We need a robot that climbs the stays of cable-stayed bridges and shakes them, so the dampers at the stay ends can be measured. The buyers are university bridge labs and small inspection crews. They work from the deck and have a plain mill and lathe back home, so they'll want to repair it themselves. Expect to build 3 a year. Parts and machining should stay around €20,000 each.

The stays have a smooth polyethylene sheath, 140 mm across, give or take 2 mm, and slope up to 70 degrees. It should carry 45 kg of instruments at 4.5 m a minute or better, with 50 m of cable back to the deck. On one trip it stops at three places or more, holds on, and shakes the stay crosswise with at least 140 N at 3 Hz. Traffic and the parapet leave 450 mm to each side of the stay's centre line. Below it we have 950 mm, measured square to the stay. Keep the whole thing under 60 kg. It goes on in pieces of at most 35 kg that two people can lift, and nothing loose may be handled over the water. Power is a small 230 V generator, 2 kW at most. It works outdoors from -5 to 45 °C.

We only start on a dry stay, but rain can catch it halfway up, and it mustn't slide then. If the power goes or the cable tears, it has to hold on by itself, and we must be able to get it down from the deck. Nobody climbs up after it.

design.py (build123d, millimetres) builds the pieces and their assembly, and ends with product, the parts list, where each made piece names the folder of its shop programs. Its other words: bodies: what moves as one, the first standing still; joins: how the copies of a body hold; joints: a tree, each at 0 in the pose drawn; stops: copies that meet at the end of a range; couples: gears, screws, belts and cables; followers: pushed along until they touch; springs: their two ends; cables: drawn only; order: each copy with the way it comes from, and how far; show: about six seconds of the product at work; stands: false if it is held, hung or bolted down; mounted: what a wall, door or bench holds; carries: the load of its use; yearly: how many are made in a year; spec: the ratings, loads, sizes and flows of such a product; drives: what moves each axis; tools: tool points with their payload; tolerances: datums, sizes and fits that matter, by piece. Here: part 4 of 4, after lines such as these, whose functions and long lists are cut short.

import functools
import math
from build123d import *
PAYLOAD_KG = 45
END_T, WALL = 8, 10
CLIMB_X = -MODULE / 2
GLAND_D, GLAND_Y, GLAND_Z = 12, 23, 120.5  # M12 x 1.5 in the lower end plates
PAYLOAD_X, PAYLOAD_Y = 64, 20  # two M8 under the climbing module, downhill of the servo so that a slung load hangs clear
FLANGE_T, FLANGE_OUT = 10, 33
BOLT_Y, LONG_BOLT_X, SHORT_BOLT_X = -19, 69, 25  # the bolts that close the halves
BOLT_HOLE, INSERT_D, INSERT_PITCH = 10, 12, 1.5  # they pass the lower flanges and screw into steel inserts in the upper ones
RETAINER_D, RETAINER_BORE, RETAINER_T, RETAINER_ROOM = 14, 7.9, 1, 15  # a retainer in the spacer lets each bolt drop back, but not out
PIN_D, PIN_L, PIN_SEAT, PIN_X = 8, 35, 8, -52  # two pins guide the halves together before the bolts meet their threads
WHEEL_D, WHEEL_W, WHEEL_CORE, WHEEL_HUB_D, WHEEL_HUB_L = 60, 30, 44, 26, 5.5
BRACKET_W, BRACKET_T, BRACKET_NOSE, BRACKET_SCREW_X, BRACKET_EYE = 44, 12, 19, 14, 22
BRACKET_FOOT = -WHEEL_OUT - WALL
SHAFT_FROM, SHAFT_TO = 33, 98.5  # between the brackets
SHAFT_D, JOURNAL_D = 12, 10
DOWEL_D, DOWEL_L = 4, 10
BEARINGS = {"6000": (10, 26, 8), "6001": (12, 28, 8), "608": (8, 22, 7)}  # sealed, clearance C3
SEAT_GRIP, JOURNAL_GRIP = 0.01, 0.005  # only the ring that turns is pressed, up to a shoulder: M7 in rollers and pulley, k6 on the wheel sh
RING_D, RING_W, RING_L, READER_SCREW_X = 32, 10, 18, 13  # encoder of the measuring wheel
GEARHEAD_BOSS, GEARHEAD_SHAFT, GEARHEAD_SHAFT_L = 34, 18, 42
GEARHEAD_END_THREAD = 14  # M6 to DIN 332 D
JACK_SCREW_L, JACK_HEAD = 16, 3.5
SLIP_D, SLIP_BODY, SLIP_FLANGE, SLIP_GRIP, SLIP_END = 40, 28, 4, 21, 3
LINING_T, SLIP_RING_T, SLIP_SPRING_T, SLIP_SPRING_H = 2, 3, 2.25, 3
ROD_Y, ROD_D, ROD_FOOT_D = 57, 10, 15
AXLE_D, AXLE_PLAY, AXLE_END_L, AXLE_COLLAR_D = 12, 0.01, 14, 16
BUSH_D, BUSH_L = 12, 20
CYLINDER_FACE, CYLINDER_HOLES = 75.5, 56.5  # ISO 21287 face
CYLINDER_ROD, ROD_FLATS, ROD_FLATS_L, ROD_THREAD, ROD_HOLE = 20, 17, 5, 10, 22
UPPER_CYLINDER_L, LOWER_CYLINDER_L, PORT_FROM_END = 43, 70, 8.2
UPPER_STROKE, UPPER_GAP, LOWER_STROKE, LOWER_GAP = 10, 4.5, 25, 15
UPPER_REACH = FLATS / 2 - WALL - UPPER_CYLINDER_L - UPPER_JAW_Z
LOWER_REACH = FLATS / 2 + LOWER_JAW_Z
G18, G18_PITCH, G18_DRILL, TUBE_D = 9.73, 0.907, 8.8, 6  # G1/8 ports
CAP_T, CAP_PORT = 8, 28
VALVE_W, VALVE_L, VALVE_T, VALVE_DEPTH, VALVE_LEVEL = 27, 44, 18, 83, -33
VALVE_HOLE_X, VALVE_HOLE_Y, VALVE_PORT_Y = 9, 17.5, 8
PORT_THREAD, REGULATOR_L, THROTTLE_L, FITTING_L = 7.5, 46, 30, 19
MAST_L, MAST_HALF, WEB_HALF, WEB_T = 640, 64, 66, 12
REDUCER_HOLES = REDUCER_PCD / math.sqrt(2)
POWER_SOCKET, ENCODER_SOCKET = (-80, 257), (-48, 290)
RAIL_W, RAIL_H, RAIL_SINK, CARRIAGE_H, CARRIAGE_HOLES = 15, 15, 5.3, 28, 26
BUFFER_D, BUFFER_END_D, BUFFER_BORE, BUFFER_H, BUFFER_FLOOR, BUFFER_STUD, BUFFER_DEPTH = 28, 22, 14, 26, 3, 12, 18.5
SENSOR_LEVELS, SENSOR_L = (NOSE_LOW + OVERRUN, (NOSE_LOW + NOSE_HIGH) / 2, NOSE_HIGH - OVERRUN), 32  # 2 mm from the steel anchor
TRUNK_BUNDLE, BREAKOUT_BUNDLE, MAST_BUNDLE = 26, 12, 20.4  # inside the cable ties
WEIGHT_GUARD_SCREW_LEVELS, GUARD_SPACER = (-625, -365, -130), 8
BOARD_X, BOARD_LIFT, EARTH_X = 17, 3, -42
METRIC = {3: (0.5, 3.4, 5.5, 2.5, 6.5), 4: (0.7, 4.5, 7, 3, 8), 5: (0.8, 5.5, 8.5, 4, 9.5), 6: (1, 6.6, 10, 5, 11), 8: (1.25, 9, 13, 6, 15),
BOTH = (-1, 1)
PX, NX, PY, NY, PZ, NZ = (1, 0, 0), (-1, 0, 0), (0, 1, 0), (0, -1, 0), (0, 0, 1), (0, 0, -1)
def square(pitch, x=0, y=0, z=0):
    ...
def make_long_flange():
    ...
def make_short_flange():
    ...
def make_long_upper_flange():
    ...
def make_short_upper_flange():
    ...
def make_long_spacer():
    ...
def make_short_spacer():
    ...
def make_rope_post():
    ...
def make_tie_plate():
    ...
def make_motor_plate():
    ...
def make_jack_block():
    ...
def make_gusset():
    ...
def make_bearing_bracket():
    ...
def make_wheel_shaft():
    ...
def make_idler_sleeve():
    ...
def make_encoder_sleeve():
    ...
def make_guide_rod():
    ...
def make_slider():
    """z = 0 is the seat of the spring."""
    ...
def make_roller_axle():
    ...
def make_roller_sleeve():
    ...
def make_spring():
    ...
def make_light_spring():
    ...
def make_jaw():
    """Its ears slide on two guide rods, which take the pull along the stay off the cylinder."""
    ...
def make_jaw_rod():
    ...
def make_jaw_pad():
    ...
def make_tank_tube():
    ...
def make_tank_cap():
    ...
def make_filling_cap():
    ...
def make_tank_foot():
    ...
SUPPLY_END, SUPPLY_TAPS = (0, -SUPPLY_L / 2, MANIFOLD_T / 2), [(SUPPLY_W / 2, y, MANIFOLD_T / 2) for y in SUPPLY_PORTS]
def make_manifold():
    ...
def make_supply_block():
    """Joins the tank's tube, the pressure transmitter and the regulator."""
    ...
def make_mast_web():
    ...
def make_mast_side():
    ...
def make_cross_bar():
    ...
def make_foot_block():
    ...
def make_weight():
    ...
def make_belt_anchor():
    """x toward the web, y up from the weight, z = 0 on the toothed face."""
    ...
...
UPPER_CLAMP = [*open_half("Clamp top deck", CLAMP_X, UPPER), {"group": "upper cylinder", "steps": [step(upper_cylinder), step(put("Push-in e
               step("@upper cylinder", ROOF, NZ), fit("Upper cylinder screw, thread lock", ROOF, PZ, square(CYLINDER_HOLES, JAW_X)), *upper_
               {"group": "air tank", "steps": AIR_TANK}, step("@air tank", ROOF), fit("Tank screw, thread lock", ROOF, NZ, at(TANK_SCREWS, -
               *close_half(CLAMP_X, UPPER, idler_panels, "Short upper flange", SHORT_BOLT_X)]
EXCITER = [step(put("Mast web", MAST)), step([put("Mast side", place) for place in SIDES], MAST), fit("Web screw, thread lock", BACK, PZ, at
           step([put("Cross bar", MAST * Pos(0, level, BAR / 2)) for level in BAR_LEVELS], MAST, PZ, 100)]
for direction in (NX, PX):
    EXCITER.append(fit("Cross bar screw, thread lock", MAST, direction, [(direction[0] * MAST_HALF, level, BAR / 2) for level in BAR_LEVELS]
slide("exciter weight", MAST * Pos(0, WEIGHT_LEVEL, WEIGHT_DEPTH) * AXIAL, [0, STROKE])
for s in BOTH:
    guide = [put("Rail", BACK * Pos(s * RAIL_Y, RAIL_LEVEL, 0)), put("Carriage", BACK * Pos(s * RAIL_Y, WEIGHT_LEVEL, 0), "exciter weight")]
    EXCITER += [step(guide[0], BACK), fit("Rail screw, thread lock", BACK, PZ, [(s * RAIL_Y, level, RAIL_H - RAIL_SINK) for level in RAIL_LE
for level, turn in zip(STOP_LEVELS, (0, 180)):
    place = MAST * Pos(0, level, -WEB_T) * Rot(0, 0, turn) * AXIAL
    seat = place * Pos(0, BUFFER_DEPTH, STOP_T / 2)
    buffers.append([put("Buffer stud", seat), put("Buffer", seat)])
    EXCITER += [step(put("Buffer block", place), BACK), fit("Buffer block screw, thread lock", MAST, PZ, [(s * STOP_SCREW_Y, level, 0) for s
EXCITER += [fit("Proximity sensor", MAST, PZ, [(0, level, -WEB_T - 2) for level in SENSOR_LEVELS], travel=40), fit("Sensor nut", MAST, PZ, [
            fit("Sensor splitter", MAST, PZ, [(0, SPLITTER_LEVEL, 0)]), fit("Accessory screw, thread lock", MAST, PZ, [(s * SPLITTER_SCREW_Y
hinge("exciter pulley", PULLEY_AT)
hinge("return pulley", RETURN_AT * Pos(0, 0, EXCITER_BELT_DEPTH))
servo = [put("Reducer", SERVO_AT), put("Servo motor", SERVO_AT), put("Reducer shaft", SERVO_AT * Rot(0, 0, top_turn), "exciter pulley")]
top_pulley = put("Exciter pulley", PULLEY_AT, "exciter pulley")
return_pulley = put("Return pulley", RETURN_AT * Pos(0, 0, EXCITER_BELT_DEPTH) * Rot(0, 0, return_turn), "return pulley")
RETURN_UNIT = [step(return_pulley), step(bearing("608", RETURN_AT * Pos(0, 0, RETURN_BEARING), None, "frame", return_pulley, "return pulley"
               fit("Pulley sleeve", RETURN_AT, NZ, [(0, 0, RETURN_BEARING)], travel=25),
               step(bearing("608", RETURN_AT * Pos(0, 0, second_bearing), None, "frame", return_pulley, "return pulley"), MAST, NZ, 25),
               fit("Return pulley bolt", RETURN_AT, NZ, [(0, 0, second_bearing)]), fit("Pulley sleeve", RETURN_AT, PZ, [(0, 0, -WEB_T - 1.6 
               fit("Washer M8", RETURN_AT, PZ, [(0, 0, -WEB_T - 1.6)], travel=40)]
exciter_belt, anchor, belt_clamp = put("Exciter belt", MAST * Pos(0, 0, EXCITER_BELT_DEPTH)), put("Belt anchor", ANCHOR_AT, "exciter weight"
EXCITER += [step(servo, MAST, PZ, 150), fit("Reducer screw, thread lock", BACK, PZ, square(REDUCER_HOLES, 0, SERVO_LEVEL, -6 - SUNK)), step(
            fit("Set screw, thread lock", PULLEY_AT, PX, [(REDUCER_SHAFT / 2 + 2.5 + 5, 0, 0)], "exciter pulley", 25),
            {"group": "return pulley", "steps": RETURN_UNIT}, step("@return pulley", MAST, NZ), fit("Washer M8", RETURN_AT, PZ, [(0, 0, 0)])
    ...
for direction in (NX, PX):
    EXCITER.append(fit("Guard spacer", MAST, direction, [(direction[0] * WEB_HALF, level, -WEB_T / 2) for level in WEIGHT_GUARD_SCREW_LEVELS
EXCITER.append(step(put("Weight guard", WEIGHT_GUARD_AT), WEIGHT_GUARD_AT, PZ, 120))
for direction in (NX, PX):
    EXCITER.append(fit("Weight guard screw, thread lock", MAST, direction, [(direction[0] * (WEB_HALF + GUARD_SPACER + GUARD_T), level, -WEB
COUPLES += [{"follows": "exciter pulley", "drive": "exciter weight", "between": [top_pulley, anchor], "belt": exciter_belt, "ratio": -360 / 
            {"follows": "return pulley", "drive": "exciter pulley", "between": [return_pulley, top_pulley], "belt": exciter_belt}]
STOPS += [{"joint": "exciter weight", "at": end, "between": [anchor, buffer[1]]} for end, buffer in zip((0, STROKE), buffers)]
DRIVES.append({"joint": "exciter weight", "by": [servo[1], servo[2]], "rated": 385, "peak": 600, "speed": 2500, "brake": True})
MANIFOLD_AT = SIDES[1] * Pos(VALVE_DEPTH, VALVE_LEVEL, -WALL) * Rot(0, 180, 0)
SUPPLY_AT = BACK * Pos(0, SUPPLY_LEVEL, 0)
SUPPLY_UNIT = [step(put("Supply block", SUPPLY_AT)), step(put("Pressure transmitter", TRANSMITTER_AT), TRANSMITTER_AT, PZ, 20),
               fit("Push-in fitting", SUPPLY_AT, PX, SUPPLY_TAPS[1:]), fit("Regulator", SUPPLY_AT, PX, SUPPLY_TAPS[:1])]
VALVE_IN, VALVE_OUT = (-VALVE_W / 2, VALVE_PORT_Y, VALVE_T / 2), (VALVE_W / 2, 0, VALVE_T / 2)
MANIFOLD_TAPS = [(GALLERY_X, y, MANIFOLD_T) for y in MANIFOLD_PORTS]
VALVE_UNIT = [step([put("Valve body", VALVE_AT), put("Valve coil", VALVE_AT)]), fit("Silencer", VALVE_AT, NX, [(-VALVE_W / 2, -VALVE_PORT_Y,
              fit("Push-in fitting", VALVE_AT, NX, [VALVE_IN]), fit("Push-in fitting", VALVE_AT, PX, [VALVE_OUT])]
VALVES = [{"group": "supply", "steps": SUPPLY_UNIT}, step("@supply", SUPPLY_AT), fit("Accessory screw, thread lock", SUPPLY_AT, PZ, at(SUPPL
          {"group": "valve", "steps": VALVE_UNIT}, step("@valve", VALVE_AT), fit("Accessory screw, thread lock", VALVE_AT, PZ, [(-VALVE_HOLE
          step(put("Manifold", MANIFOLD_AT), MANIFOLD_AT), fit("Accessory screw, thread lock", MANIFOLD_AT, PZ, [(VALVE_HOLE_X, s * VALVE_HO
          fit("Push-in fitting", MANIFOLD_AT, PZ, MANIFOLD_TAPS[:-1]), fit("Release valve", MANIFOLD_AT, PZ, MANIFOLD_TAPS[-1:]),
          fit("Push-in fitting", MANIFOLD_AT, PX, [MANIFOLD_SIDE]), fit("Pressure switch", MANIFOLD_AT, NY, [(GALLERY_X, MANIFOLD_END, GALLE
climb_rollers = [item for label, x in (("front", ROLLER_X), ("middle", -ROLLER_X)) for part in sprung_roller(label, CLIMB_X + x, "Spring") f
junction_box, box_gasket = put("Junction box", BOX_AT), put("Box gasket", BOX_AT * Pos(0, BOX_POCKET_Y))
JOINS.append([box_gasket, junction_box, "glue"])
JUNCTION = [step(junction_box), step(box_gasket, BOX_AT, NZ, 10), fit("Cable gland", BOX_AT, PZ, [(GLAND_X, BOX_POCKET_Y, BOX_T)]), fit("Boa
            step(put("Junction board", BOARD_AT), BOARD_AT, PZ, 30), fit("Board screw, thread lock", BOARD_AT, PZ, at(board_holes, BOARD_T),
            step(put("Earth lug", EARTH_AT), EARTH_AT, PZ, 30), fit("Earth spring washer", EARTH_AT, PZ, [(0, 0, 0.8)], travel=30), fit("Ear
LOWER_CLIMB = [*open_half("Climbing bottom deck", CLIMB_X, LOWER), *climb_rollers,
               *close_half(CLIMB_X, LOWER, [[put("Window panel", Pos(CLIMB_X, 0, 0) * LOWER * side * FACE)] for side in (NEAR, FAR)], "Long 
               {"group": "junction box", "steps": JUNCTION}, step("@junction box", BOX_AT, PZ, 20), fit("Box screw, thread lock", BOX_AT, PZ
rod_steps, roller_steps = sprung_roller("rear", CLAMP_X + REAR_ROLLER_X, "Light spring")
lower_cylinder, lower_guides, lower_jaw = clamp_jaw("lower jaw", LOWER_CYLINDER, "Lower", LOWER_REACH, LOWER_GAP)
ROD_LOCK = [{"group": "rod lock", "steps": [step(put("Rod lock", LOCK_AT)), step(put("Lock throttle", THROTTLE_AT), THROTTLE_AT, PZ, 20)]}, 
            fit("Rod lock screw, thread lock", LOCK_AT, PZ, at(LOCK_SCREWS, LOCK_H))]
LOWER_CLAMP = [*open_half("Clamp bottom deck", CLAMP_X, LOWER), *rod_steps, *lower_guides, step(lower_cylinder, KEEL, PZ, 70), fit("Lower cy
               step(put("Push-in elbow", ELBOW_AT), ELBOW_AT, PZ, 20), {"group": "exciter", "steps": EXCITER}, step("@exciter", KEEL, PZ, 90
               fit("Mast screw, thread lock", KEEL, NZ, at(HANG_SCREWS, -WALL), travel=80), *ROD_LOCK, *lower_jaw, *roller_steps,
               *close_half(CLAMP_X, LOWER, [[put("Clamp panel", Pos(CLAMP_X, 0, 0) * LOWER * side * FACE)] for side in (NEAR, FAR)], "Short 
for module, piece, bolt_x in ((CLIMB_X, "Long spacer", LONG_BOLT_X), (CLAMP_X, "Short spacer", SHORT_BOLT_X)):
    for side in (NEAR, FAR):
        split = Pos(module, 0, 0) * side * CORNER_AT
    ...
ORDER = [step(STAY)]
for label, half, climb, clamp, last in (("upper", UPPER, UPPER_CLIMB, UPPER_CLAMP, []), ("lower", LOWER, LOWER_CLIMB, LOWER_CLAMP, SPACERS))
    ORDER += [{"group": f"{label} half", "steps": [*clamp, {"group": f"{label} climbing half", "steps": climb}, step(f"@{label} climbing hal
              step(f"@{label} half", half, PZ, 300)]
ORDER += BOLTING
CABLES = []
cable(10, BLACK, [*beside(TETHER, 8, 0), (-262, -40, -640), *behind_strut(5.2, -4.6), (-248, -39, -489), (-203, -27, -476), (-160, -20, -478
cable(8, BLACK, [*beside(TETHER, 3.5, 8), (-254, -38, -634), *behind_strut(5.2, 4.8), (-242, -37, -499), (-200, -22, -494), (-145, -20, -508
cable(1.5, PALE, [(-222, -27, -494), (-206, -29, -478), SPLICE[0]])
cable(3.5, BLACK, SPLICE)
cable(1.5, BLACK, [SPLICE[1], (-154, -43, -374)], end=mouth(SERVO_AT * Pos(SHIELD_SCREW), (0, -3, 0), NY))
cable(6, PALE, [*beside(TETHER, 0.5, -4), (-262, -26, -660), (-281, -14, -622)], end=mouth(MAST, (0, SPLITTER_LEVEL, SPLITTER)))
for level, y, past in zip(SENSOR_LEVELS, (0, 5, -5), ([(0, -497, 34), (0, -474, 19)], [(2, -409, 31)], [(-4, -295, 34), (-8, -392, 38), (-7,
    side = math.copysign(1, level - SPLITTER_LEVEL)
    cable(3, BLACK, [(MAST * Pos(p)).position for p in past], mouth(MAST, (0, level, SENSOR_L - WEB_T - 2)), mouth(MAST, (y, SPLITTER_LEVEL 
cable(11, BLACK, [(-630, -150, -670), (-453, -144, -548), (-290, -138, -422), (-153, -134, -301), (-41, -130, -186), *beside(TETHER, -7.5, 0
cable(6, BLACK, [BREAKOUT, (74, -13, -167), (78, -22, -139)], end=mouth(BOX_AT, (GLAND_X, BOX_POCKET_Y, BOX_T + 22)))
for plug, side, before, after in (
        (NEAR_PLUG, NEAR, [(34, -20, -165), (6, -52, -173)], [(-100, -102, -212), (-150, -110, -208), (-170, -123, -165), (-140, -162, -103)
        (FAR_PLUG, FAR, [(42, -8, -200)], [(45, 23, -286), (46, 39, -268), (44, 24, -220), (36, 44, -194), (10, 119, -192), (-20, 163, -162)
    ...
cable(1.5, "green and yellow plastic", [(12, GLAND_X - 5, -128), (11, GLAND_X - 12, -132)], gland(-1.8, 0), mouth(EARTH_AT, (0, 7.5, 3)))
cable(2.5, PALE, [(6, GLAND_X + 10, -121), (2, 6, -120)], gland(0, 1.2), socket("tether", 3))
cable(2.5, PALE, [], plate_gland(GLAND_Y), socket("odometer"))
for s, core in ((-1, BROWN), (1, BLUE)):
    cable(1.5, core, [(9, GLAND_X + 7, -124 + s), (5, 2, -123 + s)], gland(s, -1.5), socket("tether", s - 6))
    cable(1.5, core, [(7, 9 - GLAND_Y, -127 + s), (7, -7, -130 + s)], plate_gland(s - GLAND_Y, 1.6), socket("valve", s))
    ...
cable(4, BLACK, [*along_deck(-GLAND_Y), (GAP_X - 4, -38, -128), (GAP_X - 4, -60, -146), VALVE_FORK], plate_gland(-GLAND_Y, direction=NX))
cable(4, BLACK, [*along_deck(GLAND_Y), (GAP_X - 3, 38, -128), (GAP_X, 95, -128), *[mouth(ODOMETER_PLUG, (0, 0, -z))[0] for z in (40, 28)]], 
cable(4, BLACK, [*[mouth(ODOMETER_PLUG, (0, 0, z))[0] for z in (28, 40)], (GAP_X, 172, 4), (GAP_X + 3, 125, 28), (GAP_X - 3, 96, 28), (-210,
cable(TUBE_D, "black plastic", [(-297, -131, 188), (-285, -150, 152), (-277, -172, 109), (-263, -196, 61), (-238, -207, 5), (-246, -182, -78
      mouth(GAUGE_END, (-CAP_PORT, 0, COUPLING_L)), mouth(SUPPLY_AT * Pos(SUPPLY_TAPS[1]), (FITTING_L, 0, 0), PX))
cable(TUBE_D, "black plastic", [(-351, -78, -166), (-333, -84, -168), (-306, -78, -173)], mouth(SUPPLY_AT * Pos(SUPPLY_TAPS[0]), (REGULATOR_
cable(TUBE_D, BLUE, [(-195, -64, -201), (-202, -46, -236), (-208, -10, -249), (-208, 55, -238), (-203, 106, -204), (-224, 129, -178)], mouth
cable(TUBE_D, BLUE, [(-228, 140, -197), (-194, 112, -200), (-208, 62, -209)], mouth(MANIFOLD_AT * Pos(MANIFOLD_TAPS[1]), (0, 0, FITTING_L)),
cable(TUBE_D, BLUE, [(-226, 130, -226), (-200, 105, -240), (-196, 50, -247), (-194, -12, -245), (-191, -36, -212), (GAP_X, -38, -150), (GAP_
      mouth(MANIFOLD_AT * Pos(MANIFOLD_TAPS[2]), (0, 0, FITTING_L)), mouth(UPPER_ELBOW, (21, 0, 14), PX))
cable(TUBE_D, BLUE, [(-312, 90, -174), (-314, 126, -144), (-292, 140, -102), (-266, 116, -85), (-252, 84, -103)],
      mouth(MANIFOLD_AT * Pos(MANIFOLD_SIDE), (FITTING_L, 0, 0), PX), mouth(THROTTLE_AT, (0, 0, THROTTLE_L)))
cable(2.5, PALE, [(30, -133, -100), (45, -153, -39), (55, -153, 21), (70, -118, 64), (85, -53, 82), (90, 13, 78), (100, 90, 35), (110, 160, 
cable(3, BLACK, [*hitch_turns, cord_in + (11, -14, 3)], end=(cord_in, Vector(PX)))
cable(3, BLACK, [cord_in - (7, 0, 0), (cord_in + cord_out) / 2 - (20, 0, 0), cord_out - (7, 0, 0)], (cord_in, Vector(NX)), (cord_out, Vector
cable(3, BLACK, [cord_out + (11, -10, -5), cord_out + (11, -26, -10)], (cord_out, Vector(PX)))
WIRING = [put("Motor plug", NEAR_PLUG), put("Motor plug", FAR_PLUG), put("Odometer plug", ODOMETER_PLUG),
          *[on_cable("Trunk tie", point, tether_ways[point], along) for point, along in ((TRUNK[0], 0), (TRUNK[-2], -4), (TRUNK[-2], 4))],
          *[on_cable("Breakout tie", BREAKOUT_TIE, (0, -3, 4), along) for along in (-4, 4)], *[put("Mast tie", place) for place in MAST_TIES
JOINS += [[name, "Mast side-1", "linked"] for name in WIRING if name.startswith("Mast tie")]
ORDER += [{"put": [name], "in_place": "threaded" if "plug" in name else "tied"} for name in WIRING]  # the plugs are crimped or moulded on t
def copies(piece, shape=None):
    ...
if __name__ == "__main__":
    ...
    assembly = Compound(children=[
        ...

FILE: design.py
        *copies("Long flange", make_long_flange()),  # Long flange
        *copies("Short flange", make_short_flange()),  # Short flange
        *copies("Long upper flange", make_long_upper_flange()),  # Long upper flange
        *copies("Short upper flange", make_short_upper_flange()),  # Short upper flange
        *copies("Long spacer", make_long_spacer()),  # Long spacer
        *copies("Short spacer", make_short_spacer()),  # Short spacer
        *copies("Tie plate", make_tie_plate()),  # Tie plate
        *copies("Rope post", make_rope_post()),  # Rope post
        *copies("Motor plate", make_motor_plate()),  # Motor plate
        *copies("Jack block", make_jack_block()),  # Jack block
        *copies("Gusset", make_gusset()),  # Gusset
        *copies("Bearing bracket", make_bearing_bracket()),  # Bearing bracket
        *copies("Wheel shaft", make_wheel_shaft()),  # Wheel shaft
        *copies("Idler sleeve", make_idler_sleeve()),  # Idler sleeve
        *copies("Encoder sleeve", make_encoder_sleeve()),  # Encoder sleeve
        *copies("Guide rod", make_guide_rod()),  # Guide rod
        *copies("Slider", make_slider()),  # Slider
        *copies("Roller axle", make_roller_axle()),  # Roller axle
        *copies("Roller sleeve", make_roller_sleeve()),  # Roller sleeve
        *copies("Spring", make_spring()),  # Spring

        *copies("Light spring", make_light_spring()),  # Light spring
        *copies("Jaw", make_jaw()),  # Jaw
        *copies("Jaw rod", make_jaw_rod()),  # Jaw rod
        *copies("Jaw pad", make_jaw_pad()),  # Jaw pad
        *copies("Tank tube", make_tank_tube()),  # Tank tube
        *copies("Tank cap", make_tank_cap()),  # Tank cap
        *copies("Filling cap", make_filling_cap()),  # Filling cap
        *copies("Tank foot", make_tank_foot()),  # Tank foot
        *copies("Manifold", make_manifold()),  # Manifold
        *copies("Supply block", make_supply_block()),  # Supply block
        *copies("Mast web", make_mast_web()),  # Mast web
        *copies("Mast side", make_mast_side()),  # Mast side
        *copies("Cross bar", make_cross_bar()),  # Cross bar
        *copies("Foot block", make_foot_block()),  # Foot block
        *copies("Weight", make_weight()),  # Weight
        *copies("Belt anchor", make_belt_anchor()),  # Belt anchor
        *copies("Belt clamp", make_belt_clamp()),  # Belt clamp
        *copies("Buffer block", make_buffer_block()),  # Buffer block
        *copies("Pulley sleeve", make_pulley_sleeve()),  # Pulley sleeve
        *copies("Junction box", make_junction_box()),  # Junction box
        *copies("Box gasket", make_box_gasket()),  # Box gasket
        *copies("Junction board", make_junction_board()),  # Junction board
        *copies("Belt guard", make_belt_guard()),  # Belt guard
        *copies("Weight guard", make_weight_guard()),  # Weight guard
        *copies("Gear motor", make_gear_motor()),  # Gear motor
        *copies("Gear motor shaft", make_gear_motor_shaft()),  # Gear motor shaft
        *copies("Motor pulley", make_motor_pulley()),  # Motor pulley
        *copies("Slip hub", make_slip_hub()),  # Slip hub
        *copies("Slip lining", tube(SLIP_D, SLIP_BODY + 0.1, LINING_T)),  # Slip lining
        *copies("Slip pressure plate", tube(SLIP_D, SLIP_BODY + 0.1, SLIP_RING_T)),  # Slip pressure plate
        *copies("Slip disc spring", make_slip_spring()),  # Slip disc spring
        *copies("Slip nut", make_slip_nut()),  # Slip nut
        *copies("Wheel pulley", make_wheel_pulley()),  # Wheel pulley
        *copies("Climbing belt", make_climbing_belt()),  # Climbing belt
        *copies("Wheel hub", make_wheel_hub()),  # Wheel hub
        *copies("Wheel tyre", make_tyre()),  # Wheel tyre
        *copies("Roller core", make_roller_core()),  # Roller core
        *copies("Roller tyre", make_tyre()),  # Roller tyre
        *copies("Encoder ring", make_encoder_ring()),  # Encoder ring
        *copies("Encoder reader", make_encoder_reader()),  # Encoder reader
        *copies("Servo motor", make_servo_motor()),  # Servo motor
        *copies("Reducer", make_reducer()),  # Reducer
        *copies("Reducer shaft", make_reducer_shaft()),  # Reducer shaft
        *copies("Power plug", make_power_plug()),  # Power plug
        *copies("Encoder plug", make_encoder_plug()),  # Encoder plug
        *copies("Exciter pulley", make_exciter_pulley()),  # Exciter pulley
        *copies("Return pulley", make_return_pulley()),  # Return pulley
        *copies("Exciter belt", make_exciter_belt()),  # Exciter belt
        *copies("Rail", make_rail()),  # Rail
        *copies("Carriage", make_carriage()),  # Carriage
        *copies("Buffer", make_buffer()),  # Buffer
        *copies("Buffer stud", make_buffer_stud()),  # Buffer stud
        *copies("Proximity sensor", make_proximity_sensor()),  # Proximity sensor
        *copies("Upper cylinder", make_upper_cylinder()),  # Upper cylinder
        *copies("Upper cylinder rod", make_upper_cylinder_rod()),  # Upper cylinder rod
        *copies("Lower cylinder", make_lower_cylinder()),  # Lower cylinder
        *copies("Lower cylinder rod", make_lower_cylinder_rod()),  # Lower cylinder rod
        *copies("Rod lock", make_rod_lock()),  # Rod lock
        *copies("Lock throttle", make_lock_throttle()),  # Lock throttle
        *copies("Valve body", make_valve_body()),  # Valve body
        *copies("Valve coil", make_valve_coil()),  # Valve coil
        *copies("Regulator", make_regulator()),  # Regulator
        *copies("Pressure switch", make_pressure_switch()),  # Pressure switch
        *copies("Pressure transmitter", make_pressure_transmitter()),  # Pressure transmitter
        *copies("Release valve", make_release_valve()),  # Release valve
        *copies("Gauge", make_gauge()),  # Gauge
        *copies("Gauge dial", make_gauge_dial()),  # Gauge dial
        *copies("Fill valve", make_fill_valve()),  # Fill valve
        *copies("Relief valve", make_relief_valve()),  # Relief valve
        *copies("Drain cock", make_drain_cock()),  # Drain cock
        *copies("Self-sealing coupling", make_self_sealing_coupling()),  # Self-sealing coupling
        *copies("Silencer", make_silencer()),  # Silencer
        *copies("Push-in fitting", make_push_in_fitting()),  # Push-in fitting
        *copies("Push-in elbow", make_push_in_elbow()),  # Push-in elbow
        *copies("Cable gland", make_gland()),  # Cable gland
        *copies("Sensor splitter", make_sensor_splitter()),  # Sensor splitter
        *copies("Earth lug", make_earth_lug()),  # Earth lug
        *copies("Motor plug", make_motor_plug()),  # Motor plug
        *copies("Odometer plug", make_odometer_plug()),  # Odometer plug
        *copies("Trunk tie", cable_tie(TRUNK_BUNDLE, 4.8)),  # Trunk tie
        *copies("Breakout tie", cable_tie(BREAKOUT_BUNDLE, 4.8)),  # Breakout tie
        *copies("Mast tie", make_mast_tie()),  # Mast tie
        *copies("Bearing 6000 inner ring", bearing_ring("6000", False)),  # Bearing 6000 inner ring
        *copies("Bearing 6000 outer ring", bearing_ring("6000", True)),  # Bearing 6000 outer ring
        *copies("Bearing 6001 inner ring", bearing_ring("6001", False)),  # Bearing 6001 inner ring
        *copies("Bearing 6001 outer ring", bearing_ring("6001", True)),  # Bearing 6001 outer ring
        *copies("Bearing 608 inner ring", bearing_ring("608", False)),  # Bearing 608 inner ring
        *copies("Bearing 608 outer ring", bearing_ring("608", True)),  # Bearing 608 outer ring
        *copies("Bush", tube(BUSH_D, ROD_D + 0.02, BUSH_L)),  # Bush
        *copies("Key", make_key()),  # Key
        *copies("Dowel", dowel_pin(DOWEL_D, DOWEL_L)),  # Dowel
        *copies("Guide pin", dowel_pin(PIN_D, PIN_L)),  # Guide pin
        *copies("Thread insert", tube(INSERT_D, 8, FLANGE_T)),  # Thread insert
        *copies("Bolt retainer", tube(RETAINER_D, RETAINER_BORE, RETAINER_T)),  # Bolt retainer
        *copies("Board spacer", tube(6, 3.2, BOARD_LIFT)),  # Board spacer
        *copies("Guard spacer", tube(8, 4.3, GUARD_SPACER)),  # Guard spacer
        *copies("Washer M6", tube(12, 6.4, 1.6)),  # Washer M6
        *copies("Washer M8", tube(16, 8.4, 1.6)),  # Washer M8
        *copies("Rod washer", tube(18, 6.4, 1.6)),  # Rod washer
        *copies("Post washer", tube(24, 8.4, 2)),  # Post washer
        *copies("Earth spring washer", tube(6.2, 3.1, 0.8)),  # Earth spring washer
        *copies("Lock nut", nut(8, 13, 6.8, 2.4)),  # Lock nut
        *copies("Gearhead nut", nut(6, 10, 5.2, 1.8)),  # Gearhead nut
        *copies("Sensor nut", nut(8, 13, 4)),  # Sensor nut
        *copies("Jack screw", make_jack_screw()),  # Jack screw
        *copies("Jack block screw, thread lock"),  # Jack block screw, thread lock
        *copies("Spacer screw, thread lock"),  # Spacer screw, thread lock
        *copies("Corner screw, thread lock"),  # Corner screw, thread lock
        *copies("End plate screw, thread lock"),  # End plate screw, thread lock
        *copies("Flange screw, thread lock"),  # Flange screw, thread lock
        *copies("Post bolt"),  # Post bolt
        *copies("Split bolt"),  # Split bolt
        *copies("Tie screw, thread lock"),  # Tie screw, thread lock
        *copies("Bracket screw, thread lock"),  # Bracket screw, thread lock
        *copies("Motor plate screw, thread lock"),  # Motor plate screw, thread lock
        *copies("Gearhead screw, thread lock"),  # Gearhead screw, thread lock
        *copies("Hub screw, thread lock"),  # Hub screw, thread lock
        *copies("Set screw, thread lock"),  # Set screw, thread lock
        *copies("Axle set screw, thread lock"),  # Axle set screw, thread lock
        *copies("Rod foot screw, thread lock"),  # Rod foot screw, thread lock
        *copies("Rod top screw, thread lock"),  # Rod top screw, thread lock
        *copies("Jaw screw, thread lock"),  # Jaw screw, thread lock
        *copies("Upper cylinder screw, thread lock"),  # Upper cylinder screw, thread lock
        *copies("Lower cylinder screw, thread lock"),  # Lower cylinder screw, thread lock
        *copies("Rod lock screw, thread lock"),  # Rod lock screw, thread lock
        *copies("Tank screw, thread lock"),  # Tank screw, thread lock
        *copies("Mast screw, thread lock"),  # Mast screw, thread lock
        *copies("Reducer screw, thread lock"),  # Reducer screw, thread lock
        *copies("Web screw, thread lock"),  # Web screw, thread lock
        *copies("Rail screw, thread lock"),  # Rail screw, thread lock
        *copies("Weight screw, thread lock"),  # Weight screw, thread lock
        *copies("Anchor screw, thread lock"),  # Anchor screw, thread lock
        *copies("Belt clamp screw, thread lock"),  # Belt clamp screw, thread lock
        *copies("Buffer block screw, thread lock"),  # Buffer block screw, thread lock
        *copies("Cross bar screw, thread lock"),  # Cross bar screw, thread lock
        *copies("Foot screw, thread lock"),  # Foot screw, thread lock
        *copies("Return pulley bolt"),  # Return pulley bolt
        *copies("Accessory screw, thread lock"),  # Accessory screw, thread lock
        *copies("Box screw, thread lock"),  # Box screw, thread lock
        *copies("Board screw, thread lock"),  # Board screw, thread lock
        *copies("Earth screw"),  # Earth screw
        *copies("Belt guard screw, thread lock"),  # Belt guard screw, thread lock
        *copies("Weight guard screw, thread lock"),  # Weight guard screw, thread lock
    ])


# ======================================================================== product

ALUMINIUM, STAINLESS = "aluminium 6061-T6", "stainless steel 304"
ANODISED = "#c9cbcc anodised aluminium"


def made(name, material=ALUMINIUM, finish=ANODISED, **more):
    return {name: {"folder": name.lower().replace(" ", "_"), "material": material, "finish": finish, **more}}


def bought(unit, material, finish, grams, *threads, **more):
    return {"bought": unit, "material": material, "finish": finish, "grams": grams, **({"threads": list(threads)} if threads else {}), **more}


def thread(d, start, direction, long, pitch=None, male=False):
    return {"male": male, "d": d, "pitch": pitch or METRIC[d][0], "from": list(start), "to": [a + long * b for a, b in zip(start, direction)]}


def port(start, direction):
    return thread(G18, start, direction, PORT_THREAD, G18_PITCH)


def insert_threads(bolt_x):
    return [thread(INSERT_D, (s * bolt_x, BOLT_Y, 0), PZ, FLANGE_T, INSERT_PITCH) for s in BOTH]


def cylinder_threads(long, mounted_at):
    return [*[thread(8, p, PZ if mounted_at else NZ, 16) for p in square(CYLINDER_HOLES, z=mounted_at)], port((CYLINDER_FACE / 2, 0, PORT_FROM_END - long), NX)]


STUD = thread(G18, (0, 0, 0), NZ, 6, G18_PITCH, male=True)
GEAR_MOTOR = "DC gear motor 48 V 120 W, heavy-duty 90 mm gearhead 100:1 for 1200 N overhung load, output 22 N m at 29 rpm, with spring brake 0.3 N m on the rotor, encoder and thermal protector"
GEARED_SERVO = "AC servo gear motor 230 V 1000 W, low-inertia rotor 3.3 kg cm2, planetary gearbox 3:1, output 9.2 N m at 1000 rpm, with spring brake 3.2 N m on the rotor, encoder and thermal protector"
SHORT_CYLINDER = "short-stroke air cylinder 63 x 10, 10 bar, single acting, spring return, inside thread M10"
LONG_CYLINDER = "compact air cylinder 63 x 25, 10 bar, single acting, spring return, extended hard-chromed rod 20, inside thread M10"
SLIP_PULLEY = "timing pulley AT10, 16 teeth, 37 wide, on a friction slip hub 40, set to 25 N m and locked, bore 18, keyway"
GUIDE = "profile rail and carriage 15, standard, 460 long, 11.4 kN"
DRIVE_WHEEL = "polyurethane drive wheel 60 x 30, 92 Shore A, aluminium hub, bore 12, keyway, 200 kg"
ROLLER = "polyurethane roller 60 x 30, 92 Shore A, aluminium core for two 6001 bearings, 200 kg"
ODOMETER = "bearingless incremental encoder, magnetic pole wheel 32 mm on a 12 mm shaft with reading head, 1024 pulses, 24 V, IP67"
VALVE = "pneumatic solenoid valve 3/2, G1/8, 10 bar, 24 V DC 3 W, open at rest"
GAUGE = "miniature air manometer, 39 mm case, rear stud G1/8, 25 bar"
DAMPER = "elastomer profile damper 28 x 26, stroke 12 mm, 29 J a blow, stud M6 x 12"
STANDARDS = {"cap": "ISO4762", "button": "ISO7380", "countersunk": "ISO10642", "set": "ISO4026"}

product = {
    "name": "Bridge stay-cable climbing inspection robot with cable exciter",
    "yearly": 3,
    "pieces": {
        **{name: entry for piece in (
            "Upper end plate", "Drive panel", "Idler panel", "Window panel", "Clamp panel", "Climbing top deck", "Climbing bottom deck",
            "Clamp top deck", "Clamp bottom deck", "Corner block", "Long flange", "Short flange", "Tie plate", "Motor plate", "Jack block", "Gusset", "Bearing bracket",
            "Slider", "Jaw", "Manifold", "Mast side", "Cross bar", "Belt clamp", "Buffer block", "Junction box") for name, entry in made(piece).items()},
        **made("Mast web", threads=[thread(8, (0, level, 0), NZ, WEB_T, 1) for level in SENSOR_LEVELS]),
        **made("Lower end plate", threads=[thread(GLAND_D, (s * GLAND_Y, GLAND_Z, 0), NZ, END_T, 1.5) for s in BOTH]),
        **made("Long upper flange", threads=insert_threads(LONG_BOLT_X)),
        **made("Short upper flange", threads=insert_threads(SHORT_BOLT_X)),
        **made("Long spacer", finish="#4a4b4a anodised aluminium"),
        **made("Short spacer", finish="#4a4b4a anodised aluminium"),
        **made("Wheel shaft", "stainless steel 420", "stainless steel"),  # from quenched and tempered bar, as is the axle
        **made("Guide rod", "stainless steel 303", "stainless steel"),
        **made("Jaw rod", "stainless steel 303", "stainless steel"),
        **made("Roller axle", "stainless steel 420", "stainless steel"),
        **made("Roller sleeve", "stainless steel 303", "stainless steel"),
        **made("Pulley sleeve", "stainless steel 303", "stainless steel"),
        **made("Rope post", "stainless steel 303", "stainless steel"),
        **made("Spring", "spring steel", "zinc steel"),
        **made("Light spring", "spring steel", "zinc steel"),
        **made("Box gasket", "foam", "black rubber"),  # closed-cell EPDM, self-adhesive
        **made("Jaw pad", "rubber CR", "black rubber"),
        **made("Tank tube", STAINLESS, "stainless steel"),
        **made("Tank cap", STAINLESS, "stainless steel"),
        **made("Filling cap", STAINLESS, "stainless steel"),
        **made("Tank foot", STAINLESS, "stainless steel"),
        **made("Foot block", "phenolic laminate", "#6b4a22 plastic"),
        **made("Weight", "mild steel S235", "zinc steel"),
        **made("Belt anchor", "mild steel S235", "zinc steel"),
        **made("Junction board", "FR4", "green"),
        **made("Idler sleeve", "stainless steel 303", "stainless steel"),
        **made("Encoder sleeve", "stainless steel 303", "stainless steel"),
        **made("Supply block"),
        **made("Belt guard", "aluminium 5052-H32"),
        **made("Weight guard", "aluminium 5052-H32"),
        "Stay cable": {"bought": "HDPE sheath of the bridge's stay, 140 mm", "material": "HDPE", "finish": "#d2d2d0 plastic"},
        "Gear motor": bought(GEAR_MOTOR, "aluminium", "#2e3140 paint", 4100),
        "Gear motor shaft": bought(GEAR_MOTOR, "steel", "steel", 132, thread(6, (0, 0, -GEARHEAD_SHAFT_L), PZ, GEARHEAD_END_THREAD)),
        "Motor pulley": bought(SLIP_PULLEY, "aluminium", "aluminium", 84),
        "Slip hub": bought(SLIP_PULLEY, "stainless steel", "stainless steel", 138),
        "Slip lining": bought(SLIP_PULLEY, "friction lining", "#5a4a3a plastic", 2.5),
        "Slip pressure plate": bought(SLIP_PULLEY, "stainless steel", "stainless steel", 15),
        "Slip disc spring": bought(SLIP_PULLEY, "stainless spring steel", "stainless steel", 11),
        "Slip nut": bought(SLIP_PULLEY, "stainless steel", "stainless steel", 30),
        "Wheel pulley": bought("timing pulley AT10, 16 teeth, 25 mm belt, bore 12, keyway", "aluminium", "aluminium", 118),
        "Climbing belt": bought("timing belt AT10, 25 wide, endless, 550 long, 55 teeth, steel cords, high-load grade 90 N a tooth and cm", "polyurethane rubber", "#85824a rubber", 82, flexible=True),
        "Wheel hub": bought(DRIVE_WHEEL, "aluminium", "aluminium", 118),
        "Wheel tyre": bought(DRIVE_WHEEL, "polyurethane rubber", "#2f2b22 rubber", 47),
        "Roller core": bought(ROLLER, "aluminium", "aluminium", 79),
        "Roller tyre": bought(ROLLER, "polyurethane rubber", "#2f2b22 rubber", 47),
        "Encoder ring": bought(ODOMETER, "stainless steel", "black steel", 70, thread(4, (11, 0, RING_W + 4), NX, 5)),
        "Encoder reader": bought(ODOMETER, "zinc", "zinc", 32),
        "Servo motor": bought(GEARED_SERVO, "aluminium", "black paint", 5000, *[thread(d, (0, *s), NY, 8, 1, True) for s, d in ((POWER_SOCKET, 20), (ENCODER_SOCKET, 12))]),
        "Reducer": bought(GEARED_SERVO, "steel", "aluminium", 1900, *[thread(6, p, PZ, 12) for p in square(REDUCER_HOLES)]),
        "Reducer shaft": bought(GEARED_SERVO, "steel", "steel", 200),
        "Power plug": bought("circular power plug M20, 6 pins, angled, 250 V 15 A", "zinc", "black plastic", 85, thread(20, (0, 0, 0), PZ, 8, 1)),
        "Encoder plug": bought("circular cable plug M12 A, 8 pins, straight, shielded, 30 V, 2 A", "brass", "nickel", 35, thread(12, (0, 0, 0), PZ, 8, 1)),
        "Exciter pulley": bought("timing pulley HTD 5M, 30 teeth, 25 mm belt, bore 20, keyway", "aluminium", "aluminium", 100, thread(4, (21, 0, 0), NX, 8.2)),
        "Return pulley": bought("toothed idler pulley HTD 5M, 30 teeth, 25 mm belt, for two 608 bearings", "aluminium", "aluminium", 98),
        "Exciter belt": bought("timing belt HTD 5M, 25 wide, endless, 1050 long, 210 teeth", "rubber", "black rubber", 89, flexible=True),
        "Rail": bought(GUIDE, "bearing steel", "hard chrome", 667),
        "Carriage": bought(GUIDE, "bearing steel", "hard chrome", 180, *[thread(4, p, NZ, 5) for p in square(CARRIAGE_HOLES, z=CARRIAGE_H)]),
        "Buffer": bought(DAMPER, "TPE", "black rubber", 11),
        "Buffer stud": bought(DAMPER, "stainless steel", "stainless steel", 7, thread(6, (0, 0, 0), NZ, BUFFER_STUD, male=True)),
        "Proximity sensor": bought("inductive proximity limit and home switch M8 x 1, 4 mm, 24 V PNP, IP67", "stainless steel", "nickel", 12, thread(8, (0, 0, 0), PZ, SENSOR_L, 1, True)),
        "Upper cylinder": bought(SHORT_CYLINDER, "aluminium", "aluminium", 520, *cylinder_threads(UPPER_CYLINDER_L, -UPPER_CYLINDER_L)),
        "Upper cylinder rod": bought(SHORT_CYLINDER, "stainless steel", "stainless steel", 95, thread(ROD_THREAD, (0, 0, UPPER_REACH), NZ, 16)),
        "Lower cylinder": bought(LONG_CYLINDER, "aluminium", "aluminium", 740, *cylinder_threads(LOWER_CYLINDER_L, 0)),
        "Lower cylinder rod": bought(LONG_CYLINDER, "stainless steel", "hard chrome", 295, thread(ROD_THREAD, (0, 0, LOWER_REACH), NZ, 16)),
        "Rod lock": bought("pneumatic rod lock for a 20 mm rod, closed by air, opened by its spring, holds 1000 N each way, G1/8, 10 bar", "aluminium", "aluminium", 260, port(LOCK_INLET, NY)),
        "Lock throttle": bought("one-way flow control valve G1/8, 6 mm tube, straight, meters in, set to 2 s, 10 bar", "brass", "nickel", 22, STUD),
        "Valve body": bought(VALVE, "aluminium", "aluminium", 48, port(VALVE_IN, PX), port(VALVE_OUT, NX), port((-VALVE_W / 2, -VALVE_PORT_Y, VALVE_T / 2), PX)),
        "Valve coil": bought(VALVE, "PA6 over copper", "black plastic", 55),
        "Regulator": bought("in-line pressure regulator G1/8, 6 mm tube out, 20 bar in, set to 8 bar", "aluminium", "aluminium", 30, STUD),
        "Pressure switch": bought("pressure switch G1/8, closes at 7.5 bar, 42 V 2 A", "brass", "nickel", 45, STUD),
        "Pressure transmitter": bought("pressure transmitter G1/8, 0 to 25 bar, 4 to 20 mA on two wires, 24 V, IP67", "stainless steel", "stainless steel", 45, STUD),
        "Release valve": bought("ring-pull air release valve G1/8, spring closed, 16 bar", "brass", "brass", 18, STUD),
        "Gauge": bought(GAUGE, "steel", "black paint", 70, STUD),
        "Gauge dial": bought(GAUGE, "aluminium", "#a9b6c8 paint", 2),
        "Fill valve": bought("tank filling check valve G1/8, 20 bar", "brass", "nickel", 18, STUD),
        "Relief valve": bought("safety relief valve G1/8, 16 bar", "brass", "nickel", 25, STUD),
        "Drain cock": bought("drain cock G1/8, knurled screw, 20 bar", "brass", "nickel", 16, STUD),
        "Self-sealing coupling": bought("self-sealing push-in coupling G1/8, 6 mm tube, shut without its tube, 20 bar", "brass", "nickel", 22, STUD),
        "Silencer": bought("sintered silencer G1/8", "brass", "brass", 7, STUD),
        "Push-in fitting": bought("push-in pneumatic fitting G1/8, 6 mm tube, straight, all metal, 20 bar", "brass", "nickel", 14, STUD),
        "Push-in elbow": bought("push-in elbow G1/8, 6 mm tube, swivelling, 10 bar", "brass", "brass", 24, STUD),
        "Sensor splitter": bought("moulded three-way sensor splitter, 30 V, 2 A, IP67", "TPU", "black plastic", 18),
        "Earth lug": bought("bare crimp lug for M3, 1.5 mm2", "copper", "tin", 0.5),
        "Motor plug": bought("latching wire-to-wire plug and socket, 9 poles, keyed, 9 A", "PA6", "white plastic", 9),
        "Odometer plug": bought("circular cable plug and socket M8 A, 4 pins, straight, 30 V, 3 A, IP67", "TPU", "black plastic", 9),
        "Trunk tie": bought("nylon cable tie 4.8 mm wide, 200 long", "PA6", "#c9d2e6 plastic", 1),
        "Breakout tie": bought("nylon cable tie 4.8 mm wide, 200 long", "PA6", "#c9d2e6 plastic", 0.8),
        "Mast tie": bought("nylon cable tie 2.5 mm wide, 100 long", "PA6", "white plastic", 0.2),
        "Cable gland": {"bought": "GLAND M12", "finish": "black plastic"},
        **{f"Bearing {size} {ring} ring": {"bought": f"BEARING {size}"} for size in BEARINGS for ring in ("inner", "outer")},
        "Bush": bought("wrapped composite bush 10 x 12 x 20", "steel strip with sintered bronze and PTFE lining", "tin-plated steel", 5),
        "Key": bought("parallel key DIN6885 A 4 x 4 x 20, stainless steel", "stainless steel", "stainless steel", 2.4),
        "Dowel": {"bought": f"ISO2338 {DOWEL_D}x{DOWEL_L}", "finish": "stainless steel"},
        "Guide pin": {"bought": f"ISO2338 {PIN_D}x{PIN_L}", "finish": "stainless steel"},
        "Thread insert": bought("key-locking thread insert M8, outside M12 x 1.5, 10 long, stainless steel", "stainless steel", "stainless steel", 4.5,
                                thread(INSERT_D, (0, 0, 0), PZ, FLANGE_T, INSERT_PITCH, True), thread(8, (0, 0, 0), PZ, FLANGE_T)),
        "Bolt retainer": bought("push-on retaining washer for M8, 14 x 1, nylon", "PA6", "white plastic", 0.1),
        "Board spacer": bought("aluminium round spacer M3 x 3, plain, outside 6", "aluminium", "aluminium", 0.2),
        "Guard spacer": bought("aluminium round spacer M4 x 8, plain, outside 8", "aluminium", "aluminium", 0.8),
        "Washer M6": {"bought": "ISO7089 M6", "finish": "stainless steel"},
        "Washer M8": {"bought": "ISO7089 M8", "finish": "stainless steel"},
        "Rod washer": bought("large washer ISO7093 M6, 18 x 1.6, stainless steel", "stainless steel", "stainless steel", 2.8),
        "Post washer": bought("large washer ISO7093 M8, 24 x 2, stainless steel", "stainless steel", "stainless steel", 6.2),
        "Earth spring washer": bought("spring lock washer M3, DIN 127 B, 3.1 x 6.2 x 0.8, stainless steel", "stainless steel", "stainless steel", 0.1),
        "Lock nut": {"bought": "ISO7040 M8", "finish": "stainless steel"},
        "Gearhead nut": {"bought": "ISO7040 M6", "finish": "stainless steel"},
        "Jack screw": {"bought": f"ISO4017 M5x{JACK_SCREW_L}", "finish": "stainless steel"},
        "Sensor nut": {"bought": "ISO4035 M8x1", "finish": "stainless steel"},
        **{name: {"bought": f"{STANDARDS[head]} M{size}x{long}", "finish": "stainless steel"} for name, (size, long, head) in SCREWS.items()},
    },
    "bodies": BODIES,
    "joins": JOINS,
    "joints": JOINTS,
    "stops": STOPS,
    "couples": COUPLES,
    "followers": FOLLOWERS,
    "springs": SPRINGS,
    "drives": DRIVES,
    "tools": [{"on": "Climbing bottom deck-1", "at": spot(Pos(CLIMB_X + PAYLOAD_X, 0, 0) * LOWER * DECK), "payload_kg": PAYLOAD_KG}],  # the payload hangs low, so that the robot stays upright
    "carries": [{"on": ["Climbing bottom deck-1"], "newtons": round(9.81 * PAYLOAD_KG)}],
    "tolerances": {  # the bearings' journals and seats, counted from the sizes as drawn
        "Wheel shaft": {"general": "ISO 2768-mK", "datums": [[(JOURNAL_D + 1) / 2, 0, 0], [(JOURNAL_D + JOURNAL_GRIP) / 2, 0, -4]],
                        "features": [{"at": [0, 0, z], "d": JOURNAL_D + JOURNAL_GRIP, "size": [-0.004, 0.005], "ra": 0.8} for z in (-4, SHAFT_TO - SHAFT_FROM + 4)]},
        "Roller axle": {"general": "ISO 2768-mK", "datums": [[(AXLE_D + 2) / 2, 0, WHEEL_W / 2 - BEARINGS["6001"][2]], [(AXLE_D - AXLE_PLAY) / 2, 0, WHEEL_W / 2]],
                        "features": [{"at": [0, 0, s * WHEEL_W / 2], "d": AXLE_D - AXLE_PLAY, "size": [-0.007, 0.004], "ra": 0.8} for s in BOTH]},
        "Bearing bracket": {"general": "ISO 2768-mK", "datums": [[BRACKET_SCREW_X / 2, -BRACKET_FOOT, -BRACKET_T / 2], [0, 0, -4]],
                            "features": [{"at": [0, 0, -4], "d": BEARINGS["6000"][1], "size": "H7", "ra": 1.6}]},
    },

    # The supplies, the drivers, the controller and the stop button stand in a cabinet on the bridge deck, at the far end of 50 m of tether.
    # 230 V 6 A, through a residual-current breaker and a 10 A fuse: servo amplifier (1 kW, 12 A peak) -> 10 mm cable, 4 x 1.5 mm2 -> power plug.
    #   The servo's encoder answers on the 8 mm cable. The earth core of the 10 mm cable ends on the servo's frame.
    # 56 V 10 A, of which the tether drops 6 V: two H-bridges (3.2 A rated, 4 A peak, a 5 A fuse each) -> 11 mm cable -> red leads -> white plugs
    #   -> climbing motors, each with its thermal protector in series.
    # 24 V 4 A, of which 1.8 A are used:
    #   a relay output with a diode for each climbing brake (0.4 A) -> 11 mm cable -> third lead and white plug of its motor;
    #   the amplifier's brake relay (0.6 A) -> a pair of 0.5 mm2 in the 10 mm cable -> power plug;
    #   the three limit and home sensors (0.05 A) -> pale 6 mm cable, 5 x 0.34 mm2 -> splitter; they answer on the amplifier's limit inputs;
    #   11 mm cable -> the motors' encoders (0.1 A), and by the 6 mm branch the junction board (0.2 A), which fuses it, switches the valve,
    #   and feeds and passes on the pressure switch, the tank's transmitter (4 to 20 mA) and the measuring wheel. The branch's earth core is screwed to the junction box.
    # The 11 mm cable has 25 x 0.5 mm2: 8 for the armatures, in pairs; 4 for the brakes; 4 for the encoders' tracks; 24 V and 0 V; RELEASE, CLAMPED,
    #   TANK, ODO_A and ODO_B; earth; 1 spare for a payload. They are spliced to the leads at the breakout: red 1 mm2, third lead 6 x 0.14, branch 8 x 0.25.
    # The cabinet shows the tank's pressure. Under 10.6 bar, which is two clampings, or under 4 mA (a broken lead), it allows neither climbing nor a measuring stop,
    #   only the way down; an unplugged tank reads as empty. It starts the exciter 3 s after CLAMPED, when the rod lock has gripped.
    # The stop button opens the contactors of the drives and drops the brakes' and the valve's outputs: the three brakes close, and so does the clamp,
    #   whose valve must be powered to keep it open. A power cut or a torn tether does the same; so does a measuring wheel that outruns the motors.
    # Batteries in the cabinet carry the 56 V and 24 V rails, so the robot is driven down after a power cut; one motor is enough for that.
    #   With a dead tether, a line that runs with the recovery rope pulls the release valve: the air goes, and clamp and rod lock open. A 5 kN hand winch then
    #   draws the robot down against the two slip hubs (1670 N, and 200 N of rolling) at 1.5 m a minute, 21 W a hub; they hold it whenever the winch stops.
    "cables": CABLES,
    "order": ORDER,
    "show": [
        {"move": {"near motor": 400}, "seconds": 2.4},
        {"move": {"upper jaw": UPPER_GAP, "lower jaw": LOWER_GAP}, "seconds": 0.5},
        *[{"move": {"exciter weight": level}, "seconds": 0.25} for level in (230, 30, 230, 30, 230, 0)],
        {"move": {"upper jaw": 0, "lower jaw": 0}, "seconds": 0.5},
        {"move": {"near motor": 180}, "seconds": 1.4},
    ],
    "stands": False,  # it hangs on the stay and is worked from the deck
    "mounted": [STAY],
    "spec": {
        "grams": 57100,
        "volts": 230,
        "watts": 1450,
        "use": "outdoor",
        "celsius": [-5, 45],
        "loads": [{"in": "Tank tube-1", "bar": 16}],
        "flows": [{"of": "air", "bar": 16, "in": spot(FILL_END, (0, 0, -8)), "out": spot(GAUGE_END, (-CAP_PORT, 0, 10)), "bore": 4},
                  {"of": "air", "bar": 16, "in": spot(SUPPLY_AT * Pos(SUPPLY_TAPS[1]), (10, 0, 0)), "out": spot(SUPPLY_AT * Pos(SUPPLY_TAPS[0]), (35, 0, 0)), "bore": 2.5},
                  {"of": "air", "bar": 8, "in": spot(MANIFOLD_AT * Pos(MANIFOLD_TAPS[0]), (0, 0, 10)), "out": spot(MANIFOLD_AT * Pos(MANIFOLD_TAPS[2]), (0, 0, 10)), "bore": 3}],
    },
}
